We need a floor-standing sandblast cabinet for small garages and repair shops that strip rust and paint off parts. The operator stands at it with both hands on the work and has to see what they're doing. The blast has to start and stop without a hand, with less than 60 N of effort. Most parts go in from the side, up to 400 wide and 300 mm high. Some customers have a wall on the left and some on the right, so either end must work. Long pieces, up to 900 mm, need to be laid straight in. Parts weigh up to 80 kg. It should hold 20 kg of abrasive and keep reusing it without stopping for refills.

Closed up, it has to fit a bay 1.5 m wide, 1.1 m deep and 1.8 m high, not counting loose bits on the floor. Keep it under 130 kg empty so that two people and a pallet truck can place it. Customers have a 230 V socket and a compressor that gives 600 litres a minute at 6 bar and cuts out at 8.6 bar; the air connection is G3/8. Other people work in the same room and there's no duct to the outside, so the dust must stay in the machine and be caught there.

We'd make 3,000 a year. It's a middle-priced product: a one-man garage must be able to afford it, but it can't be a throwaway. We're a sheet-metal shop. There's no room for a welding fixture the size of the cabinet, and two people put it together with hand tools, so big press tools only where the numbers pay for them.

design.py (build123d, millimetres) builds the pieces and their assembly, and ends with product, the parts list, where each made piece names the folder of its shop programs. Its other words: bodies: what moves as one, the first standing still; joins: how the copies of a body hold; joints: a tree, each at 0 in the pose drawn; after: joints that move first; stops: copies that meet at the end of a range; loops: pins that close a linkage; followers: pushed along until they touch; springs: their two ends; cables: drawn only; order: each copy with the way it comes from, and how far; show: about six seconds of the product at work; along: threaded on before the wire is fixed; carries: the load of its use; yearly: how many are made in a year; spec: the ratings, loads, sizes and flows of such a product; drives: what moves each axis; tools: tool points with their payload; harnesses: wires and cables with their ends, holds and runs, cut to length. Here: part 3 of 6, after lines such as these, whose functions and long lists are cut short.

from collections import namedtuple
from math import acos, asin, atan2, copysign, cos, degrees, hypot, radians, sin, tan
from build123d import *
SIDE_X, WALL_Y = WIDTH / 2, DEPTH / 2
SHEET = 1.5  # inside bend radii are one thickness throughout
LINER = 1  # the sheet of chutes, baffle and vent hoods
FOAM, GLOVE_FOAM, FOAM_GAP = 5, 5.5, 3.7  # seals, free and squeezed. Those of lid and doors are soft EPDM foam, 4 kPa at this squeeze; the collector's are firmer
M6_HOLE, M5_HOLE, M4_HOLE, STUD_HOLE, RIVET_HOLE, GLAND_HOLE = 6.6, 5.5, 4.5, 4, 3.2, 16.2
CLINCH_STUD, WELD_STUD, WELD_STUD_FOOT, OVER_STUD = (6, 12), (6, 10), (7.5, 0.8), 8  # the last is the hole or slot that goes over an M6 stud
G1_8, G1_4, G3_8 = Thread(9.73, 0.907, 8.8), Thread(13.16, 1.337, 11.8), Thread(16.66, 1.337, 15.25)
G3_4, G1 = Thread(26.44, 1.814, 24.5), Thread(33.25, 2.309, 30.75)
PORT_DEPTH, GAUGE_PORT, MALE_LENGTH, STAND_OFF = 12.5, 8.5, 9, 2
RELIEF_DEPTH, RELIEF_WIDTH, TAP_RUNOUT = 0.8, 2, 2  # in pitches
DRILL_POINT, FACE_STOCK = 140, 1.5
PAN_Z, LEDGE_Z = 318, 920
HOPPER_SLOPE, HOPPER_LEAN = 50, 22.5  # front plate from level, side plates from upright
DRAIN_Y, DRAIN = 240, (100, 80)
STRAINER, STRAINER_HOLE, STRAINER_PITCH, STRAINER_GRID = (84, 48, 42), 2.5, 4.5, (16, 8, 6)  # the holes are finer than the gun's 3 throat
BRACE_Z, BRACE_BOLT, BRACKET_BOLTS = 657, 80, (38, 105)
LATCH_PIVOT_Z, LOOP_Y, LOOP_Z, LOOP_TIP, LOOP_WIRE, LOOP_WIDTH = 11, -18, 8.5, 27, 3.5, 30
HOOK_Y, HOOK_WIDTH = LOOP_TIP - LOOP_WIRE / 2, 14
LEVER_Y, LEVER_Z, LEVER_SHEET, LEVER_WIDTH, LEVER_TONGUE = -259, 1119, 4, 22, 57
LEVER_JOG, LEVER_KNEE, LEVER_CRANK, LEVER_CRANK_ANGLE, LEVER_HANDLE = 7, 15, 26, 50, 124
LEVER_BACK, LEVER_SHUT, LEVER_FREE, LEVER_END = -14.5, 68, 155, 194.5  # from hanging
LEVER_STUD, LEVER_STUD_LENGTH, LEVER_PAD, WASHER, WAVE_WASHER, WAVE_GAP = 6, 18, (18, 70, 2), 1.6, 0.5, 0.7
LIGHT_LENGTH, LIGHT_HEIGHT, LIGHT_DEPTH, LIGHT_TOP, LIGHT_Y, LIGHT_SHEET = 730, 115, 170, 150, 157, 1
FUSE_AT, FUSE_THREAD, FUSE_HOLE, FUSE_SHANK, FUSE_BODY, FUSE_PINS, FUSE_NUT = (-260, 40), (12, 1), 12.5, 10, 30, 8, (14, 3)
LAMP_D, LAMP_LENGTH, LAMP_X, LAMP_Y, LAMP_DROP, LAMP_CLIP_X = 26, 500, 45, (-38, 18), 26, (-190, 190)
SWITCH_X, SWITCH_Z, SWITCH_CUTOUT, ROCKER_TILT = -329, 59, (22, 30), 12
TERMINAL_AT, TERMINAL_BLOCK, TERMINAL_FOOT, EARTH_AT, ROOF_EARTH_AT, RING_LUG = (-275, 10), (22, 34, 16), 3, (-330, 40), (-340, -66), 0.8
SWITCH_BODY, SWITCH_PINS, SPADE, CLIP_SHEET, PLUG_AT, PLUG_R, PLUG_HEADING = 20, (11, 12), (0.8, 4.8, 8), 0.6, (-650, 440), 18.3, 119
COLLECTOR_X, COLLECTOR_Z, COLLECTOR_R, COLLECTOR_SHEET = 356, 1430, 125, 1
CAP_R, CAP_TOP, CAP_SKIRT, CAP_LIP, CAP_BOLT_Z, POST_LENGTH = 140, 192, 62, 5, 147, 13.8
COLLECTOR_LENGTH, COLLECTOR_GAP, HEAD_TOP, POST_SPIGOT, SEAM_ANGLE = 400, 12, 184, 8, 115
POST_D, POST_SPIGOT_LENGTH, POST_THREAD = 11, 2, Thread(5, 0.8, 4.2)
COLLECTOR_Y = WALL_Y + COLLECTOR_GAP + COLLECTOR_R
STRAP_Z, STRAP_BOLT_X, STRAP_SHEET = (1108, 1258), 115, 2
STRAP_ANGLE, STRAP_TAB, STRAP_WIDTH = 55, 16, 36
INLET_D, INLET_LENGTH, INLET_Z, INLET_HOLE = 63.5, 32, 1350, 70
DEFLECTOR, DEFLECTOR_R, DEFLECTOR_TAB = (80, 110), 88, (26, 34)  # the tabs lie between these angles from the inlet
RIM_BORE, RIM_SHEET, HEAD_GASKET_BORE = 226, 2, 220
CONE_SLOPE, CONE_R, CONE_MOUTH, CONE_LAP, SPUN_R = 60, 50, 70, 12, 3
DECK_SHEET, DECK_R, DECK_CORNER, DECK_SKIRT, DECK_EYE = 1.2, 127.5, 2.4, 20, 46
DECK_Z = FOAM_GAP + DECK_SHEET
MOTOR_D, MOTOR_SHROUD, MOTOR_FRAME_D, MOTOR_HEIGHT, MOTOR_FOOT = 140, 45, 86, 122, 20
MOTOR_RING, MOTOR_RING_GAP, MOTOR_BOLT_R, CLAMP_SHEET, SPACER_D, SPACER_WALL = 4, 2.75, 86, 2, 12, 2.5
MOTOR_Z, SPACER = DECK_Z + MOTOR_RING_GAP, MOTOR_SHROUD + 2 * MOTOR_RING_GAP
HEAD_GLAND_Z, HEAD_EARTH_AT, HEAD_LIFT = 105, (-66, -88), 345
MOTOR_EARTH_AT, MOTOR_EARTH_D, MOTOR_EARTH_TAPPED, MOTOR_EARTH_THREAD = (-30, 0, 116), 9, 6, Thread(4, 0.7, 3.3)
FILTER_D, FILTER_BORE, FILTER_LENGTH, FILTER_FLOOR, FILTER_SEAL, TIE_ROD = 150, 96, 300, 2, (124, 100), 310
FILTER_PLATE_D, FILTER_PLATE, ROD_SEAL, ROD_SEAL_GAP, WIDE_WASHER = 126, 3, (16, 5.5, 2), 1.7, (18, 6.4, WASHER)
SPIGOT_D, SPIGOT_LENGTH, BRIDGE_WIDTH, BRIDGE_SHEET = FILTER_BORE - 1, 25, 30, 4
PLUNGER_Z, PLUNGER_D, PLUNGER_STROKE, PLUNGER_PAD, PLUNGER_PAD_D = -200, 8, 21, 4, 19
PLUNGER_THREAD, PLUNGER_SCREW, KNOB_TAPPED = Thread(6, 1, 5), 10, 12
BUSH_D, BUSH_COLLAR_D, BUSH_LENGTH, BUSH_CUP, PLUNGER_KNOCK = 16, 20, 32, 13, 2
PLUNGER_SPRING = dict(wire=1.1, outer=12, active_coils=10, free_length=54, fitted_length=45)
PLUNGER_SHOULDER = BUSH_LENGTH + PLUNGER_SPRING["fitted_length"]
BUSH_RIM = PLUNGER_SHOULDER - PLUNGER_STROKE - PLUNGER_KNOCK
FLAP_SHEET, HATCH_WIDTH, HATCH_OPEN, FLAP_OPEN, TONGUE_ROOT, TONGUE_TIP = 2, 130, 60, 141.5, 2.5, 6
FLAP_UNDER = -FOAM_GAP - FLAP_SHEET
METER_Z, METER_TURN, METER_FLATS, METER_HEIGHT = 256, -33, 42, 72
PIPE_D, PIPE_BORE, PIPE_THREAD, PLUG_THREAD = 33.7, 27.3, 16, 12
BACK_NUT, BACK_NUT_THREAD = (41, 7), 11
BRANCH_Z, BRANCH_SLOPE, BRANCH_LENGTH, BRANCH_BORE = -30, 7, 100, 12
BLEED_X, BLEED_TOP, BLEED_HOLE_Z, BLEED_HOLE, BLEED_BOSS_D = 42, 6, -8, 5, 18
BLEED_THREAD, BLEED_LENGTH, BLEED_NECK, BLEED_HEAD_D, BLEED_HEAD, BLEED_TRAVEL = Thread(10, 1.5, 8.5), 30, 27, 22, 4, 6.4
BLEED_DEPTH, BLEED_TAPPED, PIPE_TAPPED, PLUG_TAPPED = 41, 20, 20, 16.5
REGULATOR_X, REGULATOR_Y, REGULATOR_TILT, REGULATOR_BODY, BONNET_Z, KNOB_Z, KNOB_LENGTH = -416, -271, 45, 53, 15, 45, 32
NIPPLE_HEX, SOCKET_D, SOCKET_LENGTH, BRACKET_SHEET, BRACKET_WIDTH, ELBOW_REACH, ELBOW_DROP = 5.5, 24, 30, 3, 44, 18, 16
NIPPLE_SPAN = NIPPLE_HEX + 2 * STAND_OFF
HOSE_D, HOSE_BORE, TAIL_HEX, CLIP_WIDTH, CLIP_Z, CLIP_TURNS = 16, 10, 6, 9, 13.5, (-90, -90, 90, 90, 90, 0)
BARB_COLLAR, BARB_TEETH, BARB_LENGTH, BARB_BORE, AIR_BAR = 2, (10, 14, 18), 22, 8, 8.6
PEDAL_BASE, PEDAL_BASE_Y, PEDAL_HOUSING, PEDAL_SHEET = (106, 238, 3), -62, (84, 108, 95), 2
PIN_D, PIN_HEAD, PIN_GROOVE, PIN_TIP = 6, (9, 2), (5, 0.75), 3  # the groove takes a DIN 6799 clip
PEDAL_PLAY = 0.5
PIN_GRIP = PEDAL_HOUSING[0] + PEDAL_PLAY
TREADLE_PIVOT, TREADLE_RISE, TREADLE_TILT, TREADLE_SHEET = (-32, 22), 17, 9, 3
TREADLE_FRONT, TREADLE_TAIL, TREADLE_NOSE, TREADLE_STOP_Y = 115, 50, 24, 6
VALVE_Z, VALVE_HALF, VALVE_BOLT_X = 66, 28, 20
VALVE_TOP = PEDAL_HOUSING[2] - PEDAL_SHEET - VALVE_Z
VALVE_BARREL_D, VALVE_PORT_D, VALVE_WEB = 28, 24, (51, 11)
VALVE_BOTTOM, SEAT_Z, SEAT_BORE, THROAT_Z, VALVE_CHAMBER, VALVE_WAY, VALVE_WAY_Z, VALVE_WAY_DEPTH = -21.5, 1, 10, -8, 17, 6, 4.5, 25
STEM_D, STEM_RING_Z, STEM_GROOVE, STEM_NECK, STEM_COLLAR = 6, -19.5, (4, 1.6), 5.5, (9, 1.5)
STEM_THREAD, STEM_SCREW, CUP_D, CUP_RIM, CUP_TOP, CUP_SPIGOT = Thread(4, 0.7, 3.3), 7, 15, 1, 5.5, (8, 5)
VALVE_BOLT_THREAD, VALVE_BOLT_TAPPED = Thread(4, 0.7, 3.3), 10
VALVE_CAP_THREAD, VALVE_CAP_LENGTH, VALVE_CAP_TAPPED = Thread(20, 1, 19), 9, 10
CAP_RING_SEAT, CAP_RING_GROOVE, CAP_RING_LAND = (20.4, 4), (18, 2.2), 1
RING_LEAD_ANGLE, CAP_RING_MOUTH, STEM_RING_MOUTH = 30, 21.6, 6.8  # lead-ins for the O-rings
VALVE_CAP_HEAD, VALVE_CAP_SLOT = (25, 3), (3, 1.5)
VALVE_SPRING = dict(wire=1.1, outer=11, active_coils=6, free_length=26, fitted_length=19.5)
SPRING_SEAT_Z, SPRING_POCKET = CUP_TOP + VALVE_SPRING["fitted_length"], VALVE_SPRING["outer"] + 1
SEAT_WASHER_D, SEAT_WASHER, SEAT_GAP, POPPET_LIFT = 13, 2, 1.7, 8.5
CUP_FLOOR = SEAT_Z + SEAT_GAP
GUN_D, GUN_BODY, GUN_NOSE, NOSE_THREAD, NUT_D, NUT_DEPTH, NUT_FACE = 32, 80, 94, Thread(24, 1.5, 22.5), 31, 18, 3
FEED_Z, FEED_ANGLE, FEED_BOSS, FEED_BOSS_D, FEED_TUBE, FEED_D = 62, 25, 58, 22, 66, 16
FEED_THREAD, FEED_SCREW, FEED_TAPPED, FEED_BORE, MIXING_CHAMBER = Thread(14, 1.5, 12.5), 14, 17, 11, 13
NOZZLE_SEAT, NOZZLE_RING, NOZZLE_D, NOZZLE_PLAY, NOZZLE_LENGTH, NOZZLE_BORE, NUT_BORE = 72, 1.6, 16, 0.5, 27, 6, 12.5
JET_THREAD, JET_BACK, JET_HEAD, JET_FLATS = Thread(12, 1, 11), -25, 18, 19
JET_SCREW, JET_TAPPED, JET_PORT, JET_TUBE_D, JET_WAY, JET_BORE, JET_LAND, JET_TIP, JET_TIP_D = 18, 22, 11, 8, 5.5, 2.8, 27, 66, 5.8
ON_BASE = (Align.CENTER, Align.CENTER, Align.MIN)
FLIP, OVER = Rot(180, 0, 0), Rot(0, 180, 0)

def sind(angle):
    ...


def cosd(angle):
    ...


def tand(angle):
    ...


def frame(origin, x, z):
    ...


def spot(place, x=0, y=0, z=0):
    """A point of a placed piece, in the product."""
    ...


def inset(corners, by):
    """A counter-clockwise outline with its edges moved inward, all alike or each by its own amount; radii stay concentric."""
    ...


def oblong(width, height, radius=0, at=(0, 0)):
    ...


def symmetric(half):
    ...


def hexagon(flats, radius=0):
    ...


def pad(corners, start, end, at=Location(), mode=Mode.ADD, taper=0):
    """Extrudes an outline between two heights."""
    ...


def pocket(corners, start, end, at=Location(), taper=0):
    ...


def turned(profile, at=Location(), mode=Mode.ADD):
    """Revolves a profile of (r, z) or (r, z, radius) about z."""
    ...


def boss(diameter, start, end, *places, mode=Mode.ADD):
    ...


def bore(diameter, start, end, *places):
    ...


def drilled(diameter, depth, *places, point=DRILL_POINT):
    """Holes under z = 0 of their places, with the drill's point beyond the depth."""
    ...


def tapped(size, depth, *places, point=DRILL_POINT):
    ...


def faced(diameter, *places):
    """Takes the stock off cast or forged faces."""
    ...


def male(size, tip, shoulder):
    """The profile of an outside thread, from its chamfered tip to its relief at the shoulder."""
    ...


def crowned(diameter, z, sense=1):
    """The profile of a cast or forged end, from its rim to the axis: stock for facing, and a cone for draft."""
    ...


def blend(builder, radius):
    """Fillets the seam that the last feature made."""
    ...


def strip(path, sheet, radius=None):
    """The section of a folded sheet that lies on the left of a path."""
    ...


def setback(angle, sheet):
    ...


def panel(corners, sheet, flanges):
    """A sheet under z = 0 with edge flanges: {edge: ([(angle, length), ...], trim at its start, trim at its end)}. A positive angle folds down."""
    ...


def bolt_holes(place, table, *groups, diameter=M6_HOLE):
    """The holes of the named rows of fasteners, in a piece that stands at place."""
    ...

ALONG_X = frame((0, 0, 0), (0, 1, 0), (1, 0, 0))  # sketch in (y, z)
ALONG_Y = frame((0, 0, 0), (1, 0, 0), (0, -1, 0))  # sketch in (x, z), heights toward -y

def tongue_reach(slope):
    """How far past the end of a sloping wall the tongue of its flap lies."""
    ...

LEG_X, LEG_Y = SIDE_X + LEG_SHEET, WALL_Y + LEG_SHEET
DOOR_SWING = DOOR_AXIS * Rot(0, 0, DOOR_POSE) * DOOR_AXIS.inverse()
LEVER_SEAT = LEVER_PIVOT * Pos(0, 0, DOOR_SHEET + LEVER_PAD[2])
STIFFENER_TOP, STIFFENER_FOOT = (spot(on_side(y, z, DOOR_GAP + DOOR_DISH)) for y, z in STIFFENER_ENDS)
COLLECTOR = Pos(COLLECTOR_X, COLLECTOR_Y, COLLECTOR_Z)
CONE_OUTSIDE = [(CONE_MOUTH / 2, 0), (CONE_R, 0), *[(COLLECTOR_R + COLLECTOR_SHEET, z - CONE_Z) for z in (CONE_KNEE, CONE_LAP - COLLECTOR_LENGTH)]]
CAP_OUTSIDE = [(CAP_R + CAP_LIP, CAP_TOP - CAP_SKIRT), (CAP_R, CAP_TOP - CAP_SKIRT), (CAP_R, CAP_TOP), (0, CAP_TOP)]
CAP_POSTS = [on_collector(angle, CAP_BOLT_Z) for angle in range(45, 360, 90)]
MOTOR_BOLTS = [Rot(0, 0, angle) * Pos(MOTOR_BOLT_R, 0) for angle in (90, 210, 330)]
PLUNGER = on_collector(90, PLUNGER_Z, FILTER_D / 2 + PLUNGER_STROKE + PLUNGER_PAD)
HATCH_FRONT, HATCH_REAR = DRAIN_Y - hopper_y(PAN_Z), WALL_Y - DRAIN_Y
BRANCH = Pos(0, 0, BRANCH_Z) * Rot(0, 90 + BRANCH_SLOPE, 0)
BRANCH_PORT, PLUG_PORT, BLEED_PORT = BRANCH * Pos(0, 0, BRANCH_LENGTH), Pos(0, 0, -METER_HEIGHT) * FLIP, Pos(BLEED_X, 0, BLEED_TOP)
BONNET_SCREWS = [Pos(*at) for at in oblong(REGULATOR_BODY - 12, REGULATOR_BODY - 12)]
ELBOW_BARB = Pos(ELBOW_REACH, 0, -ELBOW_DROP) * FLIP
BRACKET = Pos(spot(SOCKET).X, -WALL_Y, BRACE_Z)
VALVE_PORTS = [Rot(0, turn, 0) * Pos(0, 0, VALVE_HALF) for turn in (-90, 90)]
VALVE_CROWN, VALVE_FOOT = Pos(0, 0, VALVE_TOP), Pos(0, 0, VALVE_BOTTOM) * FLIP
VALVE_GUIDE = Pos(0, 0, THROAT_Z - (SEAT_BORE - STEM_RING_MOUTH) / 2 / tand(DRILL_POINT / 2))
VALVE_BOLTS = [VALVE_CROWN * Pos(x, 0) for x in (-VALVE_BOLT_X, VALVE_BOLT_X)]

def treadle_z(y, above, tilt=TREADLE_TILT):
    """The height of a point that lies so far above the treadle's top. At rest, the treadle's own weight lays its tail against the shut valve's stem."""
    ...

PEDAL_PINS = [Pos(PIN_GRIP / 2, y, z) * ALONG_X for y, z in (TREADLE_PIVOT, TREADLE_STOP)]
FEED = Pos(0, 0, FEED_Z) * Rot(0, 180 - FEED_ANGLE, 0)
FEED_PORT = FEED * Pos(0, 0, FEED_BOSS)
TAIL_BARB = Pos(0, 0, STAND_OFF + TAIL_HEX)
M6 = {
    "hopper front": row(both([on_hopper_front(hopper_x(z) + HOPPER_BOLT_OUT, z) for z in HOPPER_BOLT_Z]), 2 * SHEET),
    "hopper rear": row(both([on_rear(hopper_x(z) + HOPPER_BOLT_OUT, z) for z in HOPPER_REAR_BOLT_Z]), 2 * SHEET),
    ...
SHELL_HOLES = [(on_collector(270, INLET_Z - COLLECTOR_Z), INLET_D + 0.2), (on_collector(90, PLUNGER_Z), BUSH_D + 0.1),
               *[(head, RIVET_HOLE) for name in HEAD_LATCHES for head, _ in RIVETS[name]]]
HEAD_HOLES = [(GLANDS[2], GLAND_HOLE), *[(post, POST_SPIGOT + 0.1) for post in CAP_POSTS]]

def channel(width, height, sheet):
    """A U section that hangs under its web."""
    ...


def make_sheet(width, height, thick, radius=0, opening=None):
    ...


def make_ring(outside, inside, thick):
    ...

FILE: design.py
def make_lamp():
    half, r = LAMP_LENGTH / 2, LAMP_D / 2
    with BuildPart() as lamp:
        turned([(0, -half), (r + 1, -half, 2), (r + 1, 20 - half), (r, 20 - half), (r, half - 20), (r + 1, half - 20), (r + 1, half, 2), (0, half)], ALONG_X)
    return lamp.part


def make_lamp_clip():
    jaws = ALONG_X * Pos(0, LAMP_DROP)
    with BuildPart() as clip:
        pad(oblong(14, 17, at=(0, 8.5)), -6, 6, ALONG_X)
        boss(LAMP_D + 2 * CLIP_SHEET, -6, 6, jaws)
        bore(LAMP_D, -6, 6, jaws)
        pocket(oblong(14 - 2 * CLIP_SHEET, 20, at=(0, 10 + CLIP_SHEET)), -6, 6, ALONG_X)
        pocket(oblong(30, 10, at=(0, 10)), -6, 6, jaws)
        bore(M4_HOLE, 0, CLIP_SHEET)
    return clip.part


def make_switch_body():
    width, height = SWITCH_CUTOUT
    with BuildPart() as switch:
        pad(oblong(width + 8, height + 6, 2), 0, 3)
        pad(oblong(width - 0.2, height - 0.2), -SWITCH_BODY, 0)
        pad(symmetric([(height / 2 - 1, -9), (height / 2 + 0.6, -LIGHT_SHEET)]), -4, 4, ALONG_X)  # snap wings
        pocket(oblong(17, 24), -9, 3)
        bore(3.1, -10, 10, ALONG_X)
        with Locations(*[Pos(x, y, -SWITCH_BODY - SPADE[2]) for x, y in oblong(*SWITCH_PINS)]):
            Box(*SPADE, align=ON_BASE)
    return switch.part


def make_switch_rocker():
    with BuildPart() as rocker:
        pad([(-10, -4), (10, -4), (10.5, 7, 1), (0, 5), (-10.5, 7, 1)], -8.3, 8.3, ALONG_X)
        boss(3, -9.8, 9.8, ALONG_X)
    return rocker.part


def make_fuse_holder():
    """The slotted cap carries a 5 x 20 cartridge."""
    r = FUSE_THREAD[0] / 2
    with BuildPart() as holder:
        turned([(0, -FUSE_BODY), (r - 0.6, -FUSE_BODY), (r - 0.6, -FUSE_SHANK), (r, -FUSE_SHANK), (r, 0), (r + 2, 0), (r + 2, 3, 1), (r, 3), (r, 9, 1), (0, 9)])
        pocket(oblong(8, 1.2), 7.5, 9)
        with Locations(*[Pos(side * FUSE_PINS / 2, 0, -FUSE_BODY - SPADE[2]) for side in (-1, 1)]):
            Box(*SPADE, align=ON_BASE)
    return holder.part


def make_terminal_block():
    """Two poles with push-in entries on both ends, about its fixing hole."""
    length, width, height = TERMINAL_BLOCK
    with BuildPart() as block:
        pad(oblong(length, width, 1.5), 0, height)
        pocket(oblong(length, 11), TERMINAL_FOOT, height)
        bore(M4_HOLE, 0, TERMINAL_FOOT)
    return block.part


def make_mains_plug():
    """CEE 7/7, moulded on; the cord leaves at z = 0."""
    with BuildPart() as plug:
        turned([(0, 0), (4.5, 0), (6, 20), (14, 30, 6), (PLUG_R, 42), (PLUG_R, 60, 1), (0, 60)])
        boss(4.8, 60, 79, Pos(0, -9.5), Pos(0, 9.5))
    return plug.part


def make_gland():
    with BuildPart() as gland:
        turned([(3.2, -8), (8, -8), (8, 0), (7.6, 0), (7.6, 5.5), (10.6, 5.5), (10.6, 19), (7.6, 25), (3.2, 25)])
        pad(hexagon(19), 0, 3.5)
        bore(6.4, 0, 3.5)
    return gland.part


# ---------------------------------------------------------------- dust collector

def make_collector_shell():
    """Rolled, with a butt-welded seam."""
    with BuildPart() as shell:
        boss(2 * COLLECTOR_R, -COLLECTOR_LENGTH, -RIM_SHEET)
        bore(2 * (COLLECTOR_R - COLLECTOR_SHEET), -COLLECTOR_LENGTH, 0)
        for place, diameter in SHELL_HOLES:
            bore(diameter, -10, 1, COLLECTOR.inverse() * place)
    return shell.part


def make_collector_rim():
    """Welded all round on the shell: the flat seat of the head's gasket."""
    return make_ring(2 * COLLECTOR_R, RIM_BORE, RIM_SHEET)


def make_inlet_deflector():
    """Stands between inlet and filter, toward -y: it takes the jet and turns it along the shell."""
    tab = [(COLLECTOR_R - COLLECTOR_SHEET) * Vector(sind(angle), -cosd(angle)) for angle in DEFLECTOR_TAB[::-1]]
    path = symmetric([*[(point.X, point.Y) for point in tab], (DEFLECTOR[0] / 2, -DEFLECTOR_R)])
    with BuildPart() as deflector:
        pad(strip(path[::-1], SHEET), -DEFLECTOR[1] / 2, DEFLECTOR[1] / 2)
    return deflector.part


def make_collector_cone():
    """Dust lies in it, so it has no holes: hinge and latch are spot-welded on."""
    with BuildPart() as cone:
        turned(strip(CONE_OUTSIDE, COLLECTOR_SHEET, SPUN_R))
    return cone.part


def make_collector_inlet():
    return make_ring(INLET_D, INLET_D - 2 * SHEET, INLET_LENGTH)


def make_collector_strap():
    """A lug from its stud through the rear wall to the shell's flank."""
    touch = Vector(COLLECTOR_R * sind(STRAP_ANGLE) - STRAP_BOLT_X, COLLECTOR_GAP + COLLECTOR_R * (1 - cosd(STRAP_ANGLE)))
    tip, knee = (touch + Vector(cosd(STRAP_ANGLE), sind(STRAP_ANGLE)) * (end * STRAP_TAB / 2) for end in (1, -1))
    with BuildPart() as strap:
        pad(strip([tuple(tip), tuple(knee), (knee.X, 0), (13, 0)], STRAP_SHEET), -STRAP_WIDTH / 2, STRAP_WIDTH / 2, ALONG_Y)
        bore(CLINCH_STUD[0], 0, STRAP_SHEET)
    return strap.part


def make_motor_deck():
    with BuildPart() as deck:
        turned(strip([(0, FOAM_GAP), (DECK_R, FOAM_GAP), (DECK_R, -DECK_SKIRT)], DECK_SHEET, DECK_CORNER))
        bore(DECK_EYE, FOAM_GAP, DECK_Z)
        bore(STUD_HOLE, FOAM_GAP, DECK_Z, Pos(*HEAD_EARTH_AT))
        bore(M6_HOLE, FOAM_GAP, DECK_Z, *MOTOR_BOLTS)
    return deck.part


def make_head_gasket():
    """Closed-cell sponge, 20 kPa at its squeeze: 180 N on the rim, from the head's weight and 63 N of each latch."""
    return make_ring(2 * COLLECTOR_R, HEAD_GASKET_BORE, FOAM)


def make_head_shell():
    with BuildPart() as shell:
        boss(2 * COLLECTOR_R, DECK_Z, HEAD_TOP)
        bore(2 * (COLLECTOR_R - COLLECTOR_SHEET), DECK_Z, HEAD_TOP)
        for place, diameter in HEAD_HOLES:
            bore(diameter, -10, 1, COLLECTOR.inverse() * place)
    return shell.part


def make_cap_post():
    """Holds the cap off the shell: the exhaust leaves through the gap."""
    with BuildPart() as post:
        boss(POST_D, 0, POST_LENGTH)
        boss(POST_SPIGOT, -POST_SPIGOT_LENGTH, 0)
        chamfer(post.edges().sort_by(Axis.Z)[0], 0.3)
        bore(POST_THREAD.d, -POST_SPIGOT_LENGTH, POST_LENGTH)
    return post.part


def make_collector_cap():
    with BuildPart() as cap:
        turned(strip(CAP_OUTSIDE, COLLECTOR_SHEET, SPUN_R))
        bore(M5_HOLE, 10, 20, *[COLLECTOR.inverse() * post for post in CAP_POSTS])
    return cap.part


def make_motor_case():
    """Flow-through vacuum motor: fan shroud with its eye below, frame with windows, two feet and the earth terminal, two brush holders."""
    r, frame_r = MOTOR_D / 2, MOTOR_FRAME_D / 2
    with BuildPart() as case:
        turned([(18, 0), (r, 0, 5), (r, MOTOR_SHROUD, 2), (frame_r, MOTOR_SHROUD), (frame_r, MOTOR_HEIGHT - 10, 6), (14, MOTOR_HEIGHT - 10), (14, MOTOR_HEIGHT, 2), (4.03, MOTOR_HEIGHT),
                (4.03, MOTOR_HEIGHT - 12), (frame_r - 2, MOTOR_HEIGHT - 12, 4), (frame_r - 2, 88), (21, 88), (21, 56), (frame_r - 2, 56), (frame_r - 2, MOTOR_SHROUD - 2),
                (4.03, MOTOR_SHROUD - 2), (4.03, 34), (r - 1, 34), (r - 1, 1, 4), (18, 1)])
        bore(14, 30, MOTOR_HEIGHT, *[Rot(0, 0, angle) * Pos(31, 0) for angle in range(45, 360, 90)])
        with Locations(*[Pos(0, side * (frame_r + 4), 98) for side in (-1, 1)]):
            Box(16, 22, 12)
        with Locations(*[Pos(0, side * (frame_r + 2), MOTOR_SHROUD) for side in (-1, 1)]):
            Box(MOTOR_FOOT - 0.4, 8, 8, align=ON_BASE)
        boss(MOTOR_EARTH_D, -MOTOR_EARTH_TAPPED, 0, Pos(MOTOR_EARTH_AT))
        bore(MOTOR_EARTH_THREAD.d, -MOTOR_EARTH_TAPPED, 0, Pos(MOTOR_EARTH_AT))
    return case.part


def make_motor_rotor():
    with BuildPart() as rotor:
        turned([(0, 6), (4, 6), (4, 17), (60, 17), (60, 18), (8, 18), (8, 33.8), (4, 33.8), (4, MOTOR_SHROUD - 1.8), (7, MOTOR_SHROUD - 1.8), (7, 50), (20, 54), (20, 88), (12, 92),
                (12, 106), (4, 106), (4, MOTOR_HEIGHT - 1), (0, MOTOR_HEIGHT - 1)])
        with Locations(*[Rot(0, 0, angle) * Pos(38, 0, 12.5) * Rot(0, 0, 40) for angle in range(0, 360, 40)]):
            Box(42, 0.8, 9)
    return rotor.part


def make_motor_ring():
    """Firm closed-cell sponge, 60 kPa at its squeeze, which the spacers set."""
    return make_ring(MOTOR_D - 10, MOTOR_D - 40, MOTOR_RING)


def make_motor_clamp():
    with BuildPart() as clamp:
        boss(2 * MOTOR_BOLT_R + 22, 0, CLAMP_SHEET)
        bore(MOTOR_FRAME_D + 0.6, 0, CLAMP_SHEET)
        pocket(oblong(MOTOR_FOOT, MOTOR_D - 18, 2), 0, CLAMP_SHEET)  # passes the brush holders, then keys on the frame's feet
        bore(M6_HOLE, 0, CLAMP_SHEET, *MOTOR_BOLTS)
    return clamp.part


def make_motor_spacer():
    return make_ring(SPACER_D, SPACER_D - 2 * SPACER_WALL, SPACER)


def make_filter_spigot():
    """Centres the cartridge's mouth on its seal."""
    return make_ring(SPIGOT_D, SPIGOT_D - 2 * SHEET, SPIGOT_LENGTH)


def make_filter_bridge():
    """Welded across the spigot's end; it carries the tie rod."""
    with BuildPart() as bridge:
        boss(SPIGOT_D - 1, -BRIDGE_SHEET, 0)
        pad(oblong(SPIGOT_D, BRIDGE_WIDTH), -BRIDGE_SHEET, 0, mode=Mode.INTERSECT)
        bore(M6_HOLE, -BRIDGE_SHEET, 0)
    return bridge.part


def make_filter():
    """A pleated cartridge under z = 0, open at the top. It is clamped between two seals."""
    star = [(FILTER_D / 2 - (1, 20)[k % 2], 5 * k) for k in range(72)]
    with BuildPart() as cartridge:
        pad([(r * cosd(a), r * sind(a)) for r, a in star], 6 - FILTER_LENGTH, -6)
        for top in (0, 6 - FILTER_LENGTH, PLUNGER_Z + 3):
            boss(FILTER_D, top - 6, top)
        bore(FILTER_BORE, FILTER_FLOOR - FILTER_LENGTH, 0)
        bore(M6_HOLE, -FILTER_LENGTH, 0)
    return cartridge.part


def make_filter_seal():
    """Firm closed-cell sponge, 60 kPa at its squeeze: three times the motor's greatest suction, for 250 N at the wing nut."""
    return make_ring(*FILTER_SEAL, FOAM)


def make_filter_plate():
    """Takes the wing nut's force out to the lower seal, under the pleats, so that the cartridge's thin floor carries none."""
    return make_ring(FILTER_PLATE_D, M6_HOLE, FILTER_PLATE)


def make_rod_seal():
    """Tight on the tie rod, and squeezed into its thread: it shuts the plate's hole against the dust."""
    return make_ring(*ROD_SEAL)


def make_plunger_bush():
    """The spring sits in its cup, and the knob lands on its rim just after the pad has struck the filter."""
    collar = COLLECTOR_R - (spot(PLUNGER).Y - COLLECTOR_Y)
    with BuildPart() as bush:
        boss(BUSH_D, 0, collar)
        boss(BUSH_COLLAR_D, collar, BUSH_RIM)
        chamfer(bush.edges().sort_by(Axis.Z)[0], 1)
        bore(PLUNGER_D, 0, BUSH_LENGTH)
        bore(BUSH_CUP, BUSH_LENGTH, BUSH_RIM)
    return bush.part


def make_plunger():
    """Its pad strikes the filter's middle band."""
    r, pad_r = PLUNGER_D / 2 - 0.05, PLUNGER_PAD_D / 2
    tip = PLUNGER_SHOULDER + PLUNGER_SCREW
    with BuildPart() as plunger:
        turned([(0, tip), *male(PLUNGER_THREAD, tip, PLUNGER_SHOULDER), (r, PLUNGER_SHOULDER), (r, 0), (pad_r, 0, 0.5), (pad_r, -PLUNGER_PAD), (0, -PLUNGER_PAD)])
    return plunger.part


def make_plunger_knob():
    with BuildPart() as knob:
        turned([(0, 0), (8, 0, 0.5), (8, 12, 2), (15.5, 12, 1), (15.5, 19, 3), (0, 19)])
        tapped(PLUNGER_THREAD, KNOB_TAPPED, FLIP)
    return knob.part


# ---------------------------------------------------------------- drain hatch, dust flap and metering valve

def flap_tongue(half, slope):
    """The hook for the latch's loop, bent down square to the wall; gives the y of the flap's front edge."""
    root = Vector(tongue_reach(slope) * cosd(slope) - TONGUE_ROOT * sind(slope) - half, FLAP_UNDER)
    knee = root - Vector(sind(slope), cosd(slope)) * (LOOP_Z - TONGUE_ROOT + 1.4)
    tip = knee - Vector(sind(slope - 60), cosd(slope - 60)) * TONGUE_TIP
    pad(strip([tuple(tip), tuple(knee), tuple(root), (root.X + 12, FLAP_UNDER)], FLAP_SHEET), -HOOK_WIDTH / 2, HOOK_WIDTH / 2, ALONG_X)
    return root.X + 3


def make_drain_hatch():
    with BuildPart() as hatch:
        front, rear = flap_tongue(HATCH_FRONT, HOPPER_SLOPE), HATCH_REAR - 2
        pad(oblong(HATCH_WIDTH, rear - front, 3, (0, (rear + front) / 2)), FLAP_UNDER, -FOAM_GAP)
        bore(PIPE_BORE, FLAP_UNDER, 0)
    return hatch.part


def make_hatch_pad():
    with BuildPart() as foam:
        pad(oblong(HATCH_WIDTH - 2, DRAIN[1] + 28, 3), 0, FOAM)
        pocket(inset(oblong(*STRAINER[:2], 1), -2), 0, FOAM)
    return foam.part


def strainer_fields():
    """The perforated fields of top and walls: their middles, and the holes along x and y of each."""
    (length, width, height), (along, across, up) = STRAINER, STRAINER_GRID
    walls = [(Rot(0, 0, turn) * Pos(size / 2, 0, -height / 2 - LINER) * ALONG_X, (count, up))
             for first, size, count in ((0, length, across), (90, width, along)) for turn in (first, first + 180)]
    return [(Location(), (along, across)), *walls]


def plain_strainer():
    with BuildPart(mode=Mode.PRIVATE) as box:
        panel(oblong(*STRAINER[:2]), LINER, {edge: ([(90, STRAINER[2])], 0.5, 0.5) for edge in range(4)})
        with Locations(*inset(oblong(*STRAINER[:2]), setback(90, LINER))):
            Box(1, 1, 2 * LINER, mode=Mode.SUBTRACT)  # square corner notches
    return box.part


def make_strainer():
    """A perforated box, welded on the hatch over its pipe. Scale and small parts stay outside it, and fall out when the hopper is drained."""
    with BuildPart() as strainer:
        add(plain_strainer())
        for middle, counts in strainer_fields():
            with Locations(middle), GridLocations(STRAINER_PITCH, STRAINER_PITCH, *counts):
                Cylinder(STRAINER_HOLE / 2, 4 * LINER, mode=Mode.SUBTRACT)
    return strainer.part


def make_dust_flap():
    with BuildPart() as flap:
        flap_tongue(CONE_R, CONE_SLOPE)
        pad(oblong(2 * CONE_R - 11, 2 * CONE_R - 11, 26), FLAP_UNDER, -FOAM_GAP)
    return flap.part


def make_flap_pad():
    with BuildPart() as foam:
        boss(2 * CONE_R - 12, 0, FOAM)
    return foam.part

def make_hatch_pipe():
    """One inch pipe. Its G1 thread takes the metering body under z = 0, and above that the back nut, which locks the body at its angle."""
    with BuildPart() as pipe:
        boss(PIPE_D, BACK_NUT_THREAD, PAN_Z + FLAP_UNDER - METER_Z)
        boss(G1.d, -PIPE_THREAD, BACK_NUT_THREAD)
        chamfer(pipe.edges().sort_by(Axis.Z)[0], RELIEF_DEPTH * G1.pitch)
        bore(PIPE_BORE, -PIPE_THREAD, PAN_Z - METER_Z)
    return pipe.part


def metering_casting():
    """The outside as cast, parted at y = 0: a hexagon for the spanner, the branch, and the bleed screw's boss."""
    with BuildPart(mode=Mode.PRIVATE) as casting:
        pad(hexagon(METER_FLATS, 4), -METER_HEIGHT - 4 * FACE_STOCK, 4 * FACE_STOCK)
        turned([*crowned(METER_FLATS - 4, 0)[::-1], (METER_FLATS, -METER_HEIGHT / 4), (METER_FLATS, -0.75 * METER_HEIGHT), *crowned(METER_FLATS - 4, -METER_HEIGHT, -1)], mode=Mode.INTERSECT)
        turned([(0, 0), (18, 0), *crowned(25, BRANCH_LENGTH)], BRANCH * Rot(0, 0, 90))
        blend(casting, 3)
        turned([(0, BRANCH_Z), (BLEED_BOSS_D / 2, BRANCH_Z), *crowned(BLEED_BOSS_D, BLEED_TOP)], Pos(BLEED_X, 0))
        blend(casting, 3)
    return casting.part


def make_metering_body():
    """G1 for the hatch pipe, G3/4 for the plug, G3/8 for the hose."""
    with BuildPart() as body:
        add(metering_casting())
        faced(METER_FLATS + 8, Location(), PLUG_PORT, BRANCH_PORT, BLEED_PORT)
        bore(G3_4.drill, -METER_HEIGHT, 0)
        tapped(G1, PIPE_TAPPED, Location(), point=180)
        tapped(G3_4, PLUG_TAPPED, PLUG_PORT)
        drilled(BRANCH_BORE, BRANCH_LENGTH, BRANCH_PORT)
        tapped(G3_8, PORT_DEPTH, BRANCH_PORT)
        drilled(BLEED_THREAD.drill, BLEED_DEPTH, BLEED_PORT)
        tapped(BLEED_THREAD, BLEED_TAPPED, BLEED_PORT)
        bore(BLEED_HOLE, -BLEED_BOSS_D, BLEED_BOSS_D, Pos(BLEED_X, 0, BLEED_HOLE_Z) * ALONG_Y)  # carrying air, uncovered by the screw
    return body.part


def make_bleed_screw():
    """A thumb screw with a knurled rim."""
    r, top = BLEED_HEAD_D / 2, BLEED_LENGTH + BLEED_HEAD
    with BuildPart() as screw:
        turned([(0, 0), *male(BLEED_THREAD, 0, BLEED_NECK), (BLEED_THREAD.d / 2 + 1, BLEED_NECK), (r, BLEED_LENGTH), (r, top), (0, top)])
    return screw.part


def make_drain_plug():
    with BuildPart() as plug:
        boss(G3_4.d, -PLUG_THREAD, 0)
        boss(32, 0, 4)
        pad(hexagon(19), 4, 14)
    return plug.part


# ---------------------------------------------------------------- air line

def barb(at):
    """A hose barb, with a collar that the hose is pushed up to."""
    r = HOSE_BORE / 2
    teeth = [point for z in BARB_TEETH for point in ((r, z - 1.5), (r, z), (r + 0.6, z), (r + 0.6, z + 0.3))]
    turned([(0, 0), (r + 1, 0), (r + 1, BARB_COLLAR), (r, BARB_COLLAR), *teeth[1:], (r - 0.2, BARB_LENGTH), (0, BARB_LENGTH)], at)


def make_hose_tail(thread, flats):
    with BuildPart() as tail:
        boss(thread.d, -MALE_LENGTH, STAND_OFF)
        pad(hexagon(flats), -TAIL_HEX, 0, TAIL_BARB)
        barb(TAIL_BARB)
        bore(BARB_BORE, -MALE_LENGTH, STAND_OFF + TAIL_HEX + BARB_LENGTH)
    return tail.part


def make_hose_end():
    """The part of a hose that is pushed over a barb and lies under the clip; the free length goes on from the barb's tip."""
    with BuildPart() as end:
        boss(HOSE_D, BARB_COLLAR, BARB_LENGTH)
        bore(HOSE_BORE, BARB_COLLAR, BARB_LENGTH)
    return end.part


def make_hose_elbow():
    with BuildPart() as elbow:
        boss(G3_8.d, -MALE_LENGTH, STAND_OFF, ALONG_X)
        boss(15, 0, ELBOW_REACH, ALONG_X)
        pad(oblong(18, ELBOW_DROP + 9, 3, (ELBOW_REACH, (9 - ELBOW_DROP) / 2)), -8.5, 8.5, ALONG_Y)
        barb(ELBOW_BARB)
        bore(BARB_BORE + 1, -MALE_LENGTH, ELBOW_REACH + 5, ALONG_X)
        bore(BARB_BORE, -ELBOW_DROP, BARB_LENGTH, ELBOW_BARB)
    return elbow.part


def make_nipple():
    with BuildPart() as nipple:
        boss(G3_8.d, -NIPPLE_SPAN - MALE_LENGTH, MALE_LENGTH)
        pad(hexagon(19), -STAND_OFF - NIPPLE_HEX, -STAND_OFF)
        bore(10, -NIPPLE_SPAN - MALE_LENGTH, MALE_LENGTH)
    return nipple.part


def make_inlet_socket():
    """G3/8 right through: the regulator's nipple at one end, the air supply at the other."""
    with BuildPart() as socket:
        boss(SOCKET_D, 0, SOCKET_LENGTH)
        chamfer(socket.edges().filter_by(GeomType.CIRCLE), 0.4)
        bore(G3_8.d, 0, SOCKET_LENGTH)
    return socket.part


def make_regulator_bracket():
    """As narrow as the socket where it shows."""
    end, joggle = BRACKET_BOLTS[0] - LEG_X - 12 - spot(BRACKET).X, WALL_Y + REGULATOR_Y - SOCKET_D / 2 - BRACKET_SHEET
    with BuildPart() as bracket:
        pad(strip([(end, 0), (-SOCKET_LENGTH - 14, 0), (-SOCKET_LENGTH, joggle), (-2, joggle)], BRACKET_SHEET), -BRACKET_WIDTH / 2, BRACKET_WIDTH / 2)
        for side in (-1, 1):
            pocket([(5 - SOCKET_LENGTH, side * BRACKET_WIDTH / 2), (9 - SOCKET_LENGTH, side * SOCKET_D / 2, 3), (0, side * SOCKET_D / 2), (0, side * BRACKET_WIDTH / 2)],
                   -joggle - BRACKET_SHEET, -joggle, ALONG_Y)
        bolt_holes(BRACKET, M6, "bracket")
    return bracket.part


def make_regulator_body():
    """Ports along x, gauge toward y, bonnet toward z."""
    half = REGULATOR_BODY / 2
    with BuildPart() as body:
        pad(oblong(REGULATOR_BODY, REGULATOR_BODY, 9), -18, BONNET_Z)
        boss(32, -28, -18)
        bore(4, BONNET_Z - 5, BONNET_Z, *BONNET_SCREWS)
        bore(8, -half, half, ALONG_X)
        bore(G3_8.d, half - PORT_DEPTH, half, ALONG_X, Rot(0, -90, 0))
        bore(3, -half, 0, ALONG_Y)
        bore(G1_8.d, -half, GAUGE_PORT - half, ALONG_Y)
    return body.part


def make_regulator_bonnet():
    with BuildPart() as bonnet:
        pad(oblong(REGULATOR_BODY, REGULATOR_BODY, 9), BONNET_Z, BONNET_Z + 10)
        turned([(0, BONNET_Z + 10), (26, BONNET_Z + 10), (25, 36, 3), (21, 38), (21, KNOB_Z), (12, KNOB_Z), (12, KNOB_Z + 20), (13, KNOB_Z + 20), (13, KNOB_Z + 23), (0, KNOB_Z + 23)])
        boss(4, BONNET_Z - 5, BONNET_Z, *BONNET_SCREWS)
        boss(7, BONNET_Z + 10, BONNET_Z + 12.5, *BONNET_SCREWS)
    return bonnet.part


def make_regulator_knob():
    with BuildPart() as knob:
        turned([(12.1, 0.1), (19.5, 0.1), (18, KNOB_LENGTH, 4), (0, KNOB_LENGTH), (0, 23.1), (13.1, 23.1), (13.1, 19.9), (12.1, 19.9)])
        bore(4, 10, KNOB_LENGTH, *[Rot(0, 0, angle) * Pos(19.8, 0) for angle in range(15, 360, 30)])
    return knob.part


def make_gauge():
    with BuildPart() as gauge:
        turned([(0, -7), (G1_8.d / 2, -7), (G1_8.d / 2, 6), (21.5, 6, 3), (21.5, 29, 1), (19, 29), (19, 27), (0, 27)])
        pad(oblong(12, 12), STAND_OFF / 2, 6)
        with BuildSketch(Plane.XY.offset(27)):
            with PolarLocations(16.5, 11, -45, 270, endpoint=True):
                Rectangle(3.5, 0.5)  # a tick for each bar
        extrude(amount=-0.3, mode=Mode.SUBTRACT)
        pad([(-1, -5), (1, -5), (0, 14)], 27, 27.6, Rot(0, 0, 135))
    return gauge.part


# ---------------------------------------------------------------- pedal

def make_pedal_base():
    return make_sheet(*PEDAL_BASE, 3)


def make_pedal_housing():
    width, length, height = PEDAL_HOUSING
    with BuildPart() as housing:
        pad(channel(width, height - PEDAL_BASE[2], PEDAL_SHEET), -length / 2, length / 2, Pos(0, 0, height) * ALONG_Y)
        bore(27, height - PEDAL_SHEET, height)
        bore(M4_HOLE, height - PEDAL_SHEET, height, Pos(-VALVE_BOLT_X, 0), Pos(VALVE_BOLT_X, 0))
        bore(23, -width / 2, width / 2, Pos(0, 0, VALVE_Z) * ALONG_X)
        bore(6.2, -PIN_GRIP, 0, *PEDAL_PINS)
    return housing.part


def make_treadle():
    """z = 0 is the tread, over the pivot; the tail lifts the valve's stem."""
    half, ear = PEDAL_HOUSING[0] / 2 - PEDAL_SHEET - PEDAL_PLAY, [(90, TREADLE_RISE + 9)]
    before, behind = TREADLE_FRONT - setback(90, TREADLE_SHEET) - 11, TREADLE_TAIL - 11
    with BuildPart() as treadle:
        panel([(-half, -TREADLE_FRONT), (half, -TREADLE_FRONT), (half, TREADLE_TAIL), (-half, TREADLE_TAIL)], TREADLE_SHEET,
              {0: ([(90, TREADLE_NOSE)], 0, 0), 1: (ear, before, behind), 3: (ear, behind, before)})
        bore(6.3, -half, half, Pos(0, 0, -TREADLE_RISE) * ALONG_X)
    return treadle.part


def make_pedal_pin():
    """One is the treadle's pivot, the other its back stop."""
    r, head_r, root, end = PIN_D / 2, PIN_HEAD[0] / 2, PIN_GROOVE[0] / 2, -PIN_GRIP - PIN_TIP
    with BuildPart() as pin:
        turned([(0, PIN_HEAD[1]), (head_r, PIN_HEAD[1], 1), (head_r, 0), (r, 0), (r, -PIN_GRIP), (root, -PIN_GRIP), (root, -PIN_GRIP - PIN_GROOVE[1]), (r, -PIN_GRIP - PIN_GROOVE[1]),
                (r, end, 0.5), (0, end)])
    return pin.part


def valve_forging():
    """The outside as forged, parted at y = 0: barrel, two ports, and a web over them for the screws."""
    length, thick = VALVE_WEB
    with BuildPart(mode=Mode.PRIVATE) as forging:
        pad(oblong(length, thick, thick / 2), 0, VALVE_TOP + 0.8)
        fillet(forging.edges().group_by(Axis.Z)[-1], 3)
        turned([*crowned(VALVE_PORT_D, -VALVE_HALF, -1)[::-1], *crowned(VALVE_PORT_D, VALVE_HALF)], ALONG_X * Rot(0, 0, 90))
        blend(forging, 2)
        turned([*crowned(VALVE_BARREL_D, VALVE_BOTTOM, -1)[::-1], (VALVE_BARREL_D / 2, VALVE_TOP + 2.6, 1), (0, VALVE_TOP + 3.9)])
        blend(forging, 0.8)
    return forging.part


def make_valve_body():
    """Air comes in at -x over the seat and leaves at +x from under it, so that pressure helps to shut it. Both O-rings go in from above."""
    with BuildPart() as body:
        add(valve_forging())
        faced(2 * VALVE_HALF, VALVE_CROWN, VALVE_FOOT, *VALVE_PORTS)
        bore(STEM_D, VALVE_BOTTOM, 0)
        drilled(SEAT_BORE, VALVE_TOP - THROAT_Z, VALVE_CROWN)
        bore(VALVE_CHAMBER, SEAT_Z, VALVE_TOP)
        tapped(VALVE_CAP_THREAD, VALVE_CAP_TAPPED, VALVE_CROWN)
        bore(CAP_RING_SEAT[0], -CAP_RING_SEAT[1], 0, VALVE_CROWN)
        for mouth, place in ((CAP_RING_MOUTH, VALVE_CROWN), (STEM_RING_MOUTH, VALVE_GUIDE)):
            turned([(0, 1), (mouth / 2, 1), (mouth / 2, 0), (0, -mouth / 2 / tand(RING_LEAD_ANGLE))], place, Mode.SUBTRACT)
        tapped(G3_8, PORT_DEPTH, *VALVE_PORTS, point=180)
        drilled(VALVE_WAY, VALVE_WAY_DEPTH, *[port * Pos(VALVE_WAY_Z, 0) for port in VALVE_PORTS])
        tapped(VALVE_BOLT_THREAD, VALVE_BOLT_TAPPED, *VALVE_BOLTS)
    return body.part


def make_valve_cap():
    """Seats the spring; its O-ring lies in the thread's relief, and a land keeps it under the body's lead-in."""
    r, head_r, top = VALVE_CAP_THREAD.d / 2, VALVE_CAP_HEAD[0] / 2, VALVE_CAP_HEAD[1]
    root, upper, lower = CAP_RING_GROOVE[0] / 2, -CAP_RING_LAND, -CAP_RING_LAND - CAP_RING_GROOVE[1]
    with BuildPart() as cap:
        turned([(0, -VALVE_CAP_LENGTH), *male(VALVE_CAP_THREAD, -VALVE_CAP_LENGTH, 0)[:2], (r, lower), (root, lower), (root, upper), (r, upper), (r, 0),
                (head_r, 0), (head_r, top), (0, top)])
        bore(SPRING_POCKET, -VALVE_CAP_LENGTH, SPRING_SEAT_Z - VALVE_TOP)
        pocket(oblong(VALVE_CAP_SLOT[0], 2 * head_r + 1), top - VALVE_CAP_SLOT[1], top)
    return cap.part


def make_poppet():
    """From the round tip that rides on the treadle: O-ring groove, collar and neck for the seat washer, and the cup's thread."""
    r, root, half, (collar_d, collar) = STEM_D / 2 - 0.025, STEM_GROOVE[0] / 2, STEM_GROOVE[1] / 2, STEM_COLLAR
    tip, end = treadle_z(0, r) - r - VALVE_Z, CUP_FLOOR + STEM_SCREW
    with BuildPart() as poppet:
        turned([(0, tip), (r, tip, r), (r, STEM_RING_Z - half), (root, STEM_RING_Z - half), (root, STEM_RING_Z + half), (r, STEM_RING_Z + half),
                (r, SEAT_Z - collar), (collar_d / 2, SEAT_Z - collar), (collar_d / 2, SEAT_Z), (STEM_NECK / 2, SEAT_Z), (STEM_NECK / 2, CUP_FLOOR),
                *male(STEM_THREAD, end, CUP_FLOOR)[::-1], (0, end)])
    return poppet.part


def make_poppet_cup():
    """Screwed down to the poppet's neck, it clamps the seat washer on the collar and shuts in its back and rim. Its spigot centres the spring."""
    spigot_d, spigot = CUP_SPIGOT
    with BuildPart() as cup:
        boss(CUP_D, CUP_FLOOR - CUP_RIM, CUP_TOP)
        boss(spigot_d, CUP_TOP, CUP_TOP + spigot)
        bore(SEAT_WASHER_D, CUP_FLOOR - CUP_RIM, CUP_FLOOR)
        bore(STEM_THREAD.d, CUP_FLOOR, CUP_TOP + spigot)
    return cup.part


def make_seat_washer():
    return make_ring(SEAT_WASHER_D, STEM_NECK, SEAT_WASHER)


def make_spring(wire, outer, fitted_length, **_):
    return make_ring(outer, outer - 2 * wire, fitted_length)


def make_valve_spring():
    return make_spring(**VALVE_SPRING)


def make_plunger_spring():
    return make_spring(**PLUNGER_SPRING)


# ---------------------------------------------------------------- gun

def gun_casting():
    """The outside as cast, parted at y = 0: a barrel that swells round the mixing chamber, and the feed branch."""
    r, neck = GUN_D / 2, GUN_D - 4
    with BuildPart(mode=Mode.PRIVATE) as casting:
        turned([*crowned(GUN_D - 10, 0, -1)[::-1], (r, 24, 60), (r, GUN_BODY - 22, 60), (neck / 2, GUN_BODY - 4, 30), *crowned(neck, GUN_NOSE)], Rot(0, 0, 180))
        turned([(0, 0), (FEED_BOSS_D / 2, 0), *crowned(FEED_BOSS_D, FEED_BOSS)], FEED * Rot(0, 0, 90))
        blend(casting, 1.5)
    return casting.part


def make_gun_body():
    with BuildPart() as body:
        add(gun_casting())
        faced(GUN_D, FLIP, Pos(0, 0, GUN_NOSE))
        faced(FEED_BOSS_D + 1, FEED_PORT)
        turned([(GUN_D, GUN_NOSE), *male(NOSE_THREAD, GUN_NOSE, GUN_BODY), (GUN_D, GUN_BODY)], mode=Mode.SUBTRACT)
        bore(JET_THREAD.d, 0, JET_TAPPED)
        drilled(MIXING_CHAMBER, GUN_NOSE - JET_TAPPED, Pos(0, 0, GUN_NOSE))
        bore(NOZZLE_D + NOZZLE_PLAY, NOZZLE_SEAT, GUN_NOSE)
        drilled(FEED_BORE, FEED_BOSS, FEED_PORT)
        tapped(FEED_THREAD, FEED_TAPPED, FEED_PORT)
    return body.part


def make_air_jet():
    """Hardened; where the abrasive strikes its tube, only the orifice runs inside. Its thread sets the gap to the nozzle; G1/4 takes the hose barb."""
    shoulder, r, port = JET_BACK + JET_HEAD, JET_TUBE_D / 2, Pos(0, 0, JET_BACK) * FLIP
    with BuildPart() as jet:
        turned([(0, JET_TIP), (JET_TIP_D / 2, JET_TIP), (r, JET_TIP - 10), (r, JET_SCREW), *male(JET_THREAD, JET_SCREW, shoulder),
                (JET_FLATS / 2, shoulder), (JET_FLATS / 2 + 2, shoulder - 1), (JET_FLATS / 2 + 2, JET_BACK + 1), (JET_FLATS / 2, JET_BACK), (0, JET_BACK)])
        pad(hexagon(JET_FLATS), JET_BACK, JET_TIP, mode=Mode.INTERSECT)
        tapped(G1_4, JET_PORT, port)
        drilled(JET_WAY, JET_TIP - JET_LAND - JET_BACK, port)
        bore(JET_BORE, JET_BACK, JET_TIP)
    return jet.part


def make_nozzle():
    r = NOZZLE_D / 2
    with BuildPart() as nozzle:
        turned([(5.5, 0), (r, 0, 0.5), (r, NOZZLE_LENGTH, 0.5), (6, NOZZLE_LENGTH), (5.8, NOZZLE_LENGTH + 4), (NOZZLE_BORE / 2, NOZZLE_LENGTH + 4), (NOZZLE_BORE / 2, 10)])
    return nozzle.part


def make_nozzle_nut():
    """Knurled; z = 0 bears on the nozzle's shoulder, with the thread's relief under it."""
    r, relief = NOSE_THREAD.d / 2, RELIEF_WIDTH * NOSE_THREAD.pitch
    with BuildPart() as nut:
        turned([(r, -NUT_DEPTH), (NUT_D / 2, -NUT_DEPTH, 1), (NUT_D / 2, NUT_FACE, 3), (NUT_BORE / 2, NUT_FACE), (NUT_BORE / 2, 0), (r + 0.2, 0), (r + 0.2, -relief), (r, -relief)])
    return nut.part


def make_feed_tube():
    """Brings the abrasive in, and is the gun's handle."""
    with BuildPart() as tube:
        turned([(0, -FEED_SCREW), *male(FEED_THREAD, -FEED_SCREW, 0), (FEED_D / 2, 0), (FEED_D / 2, FEED_TUBE, 1), (0, FEED_TUBE)])
        barb(Pos(0, 0, FEED_TUBE))
        bore(BARB_BORE, -FEED_SCREW, FEED_TUBE + BARB_LENGTH)
    return tube.part


# ---------------------------------------------------------------- standard parts

def make_pan_screw(d, length, tip=(0.5, 0.5)):
    """ISO 7045, or with a pointed tip ISO 7049."""
    head, height = {4: (8, 3.1), 4.2: (8, 3.4), 5: (9.5, 3.7), 6: (12, 4.6)}[d]
    with BuildPart() as screw:
        turned([(0, -length), (d / 2 - tip[0], -length), (d / 2, tip[1] - length), (d / 2, 0), (head / 2, 0), (head / 2, 0.45 * height), (0.3 * head, height), (0, height)])
        for turn in (0, 90):
            pocket(oblong(0.5 * head, 0.16 * d), 0.5 * height, height, Rot(0, 0, turn))
    return screw.part


def make_button_screw():
    """ISO 7380 M6 x 12: its low head clears the lid's skirt."""
    with BuildPart() as screw:
        turned([(0, -12), (2.5, -12), (3, -11.5), (3, 0), (5.25, 0), (5.25, 0.8), (2.3, 3.3), (0, 3.3)])
        pocket(hexagon(4), 1.2, 3.3)
    return screw.part


def make_nut(d, flats, height):
    with BuildPart() as nut:
        pad(hexagon(flats), 0, height)
        bore(d, 0, height)
    return nut.part


def make_flange_nut():
    """DIN 6923 M6, serrated."""
    with BuildPart() as nut:
        turned([(0, 0), (7, 0), (7, 1.1), (4.8, 2.2), (0, 2.2)])
        pad(hexagon(10), 0, 6)
        bore(6, 0, 6)
    return nut.part


def make_lock_nut(d, flats, height):
    """With a nylon insert: ISO 7040, or ISO 10511 for M4."""
    with BuildPart() as nut:
        pad(hexagon(flats), 0, height - 1.8)
        boss(flats - 1, 0, height)
        bore(d, 0, height)
    return nut.part


def make_lock_washer(outside, inside, thick):
    """DIN 6798 A, its teeth pressed flat."""
    with BuildPart() as washer:
        add(make_ring(outside, inside, thick))
        with PolarLocations(outside / 2, 12):
            Box(2, 0.4, 2 * thick, mode=Mode.SUBTRACT)
    return washer.part


def make_wing_nut():
    """DIN 315 M6."""
    with BuildPart() as nut:
        turned([(0, 0), (6, 0), (4.8, 7.8), (0, 7.8)])
        pad(symmetric([(5, 2.8), (11.5, 7.2), (15, 13.8), (10.2, 15.6), (4, 7)]), -1.2, 1.2, ALONG_Y)
        bore(6, 0, 8)
    return nut.part


def make_e_clip():
    """DIN 6799 5."""
    with BuildPart() as clip:
        boss(11, 0, 0.7)
        bore(5, 0, 0.7)
        pocket(oblong(6, 4.1, at=(3, 0)), 0, 0.7)
    return clip.part


def make_rod(d, start, end):
    with BuildPart() as rod:
        boss(d, start, end)
    return rod.part


def make_rivet(grip):
    with BuildPart() as rivet:
        turned([(0, 1.8), (2.6, 1.8, 1.7), (2.6, 0), (1.5, 0), (1.5, -grip), (2.6, -grip), (2.6, -grip - 1.8, 1.7), (0, -grip - 1.8)])
    return rivet.part


def make_weld_stud():
    """ISO 13918 PT, under the face that it is welded on."""
    with BuildPart() as stud:
        for diameter, length in (WELD_STUD, WELD_STUD_FOOT):
            boss(diameter, -length, 0)
    return stud.part


def make_o_ring(inside, cord):
    with BuildPart() as ring:
        Torus((inside + cord) / 2, cord / 2)
    return ring.part


# ---------------------------------------------------------------- assembly

def heads(table, *groups):
    return [at for group in groups or table for at, _ in table[group]]


def backs(table):
    return [at * Pos(0, 0, -grip) * FLIP for rows in table.values() for at, grip in rows]


def placed(piece, places):
    return [place * piece for place in places]


LEVER_TURNS = [DOOR_SWING * LEVER_SEAT, LEVER_SEAT * Rot(0, 0, LEVER_SHUT)]
LEVER_FACE = Pos(0, 0, LEVER_SHEET)
GRIP = Pos(-LEVER_JOG, -LEVER_KNEE - LEVER_CRANK * cosd(LEVER_CRANK_ANGLE) - LEVER_HANDLE, LEVER_CRANK * sind(LEVER_CRANK_ANGLE) + LEVER_SHEET / 2) * Rot(-90, 0, 0)
STIFFENER_PLACE = frame((STIFFENER_TOP + STIFFENER_FOOT) / 2, STIFFENER_TOP - STIFFENER_FOOT, (1, 0, 0))
BRIDGE_Z = FOAM_GAP - SPIGOT_LENGTH
NOZZLE_Z = NOZZLE_SEAT + NOZZLE_RING

if __name__ == "__main__":
    flange_nut, nut_m4, lock_nut, washer, stud_m4 = make_flange_nut(), make_lock_nut(4, 7, 5), make_lock_nut(6, 10, 7), make_ring(12, 6.4, WASHER), make_rod(4, 0, 10)
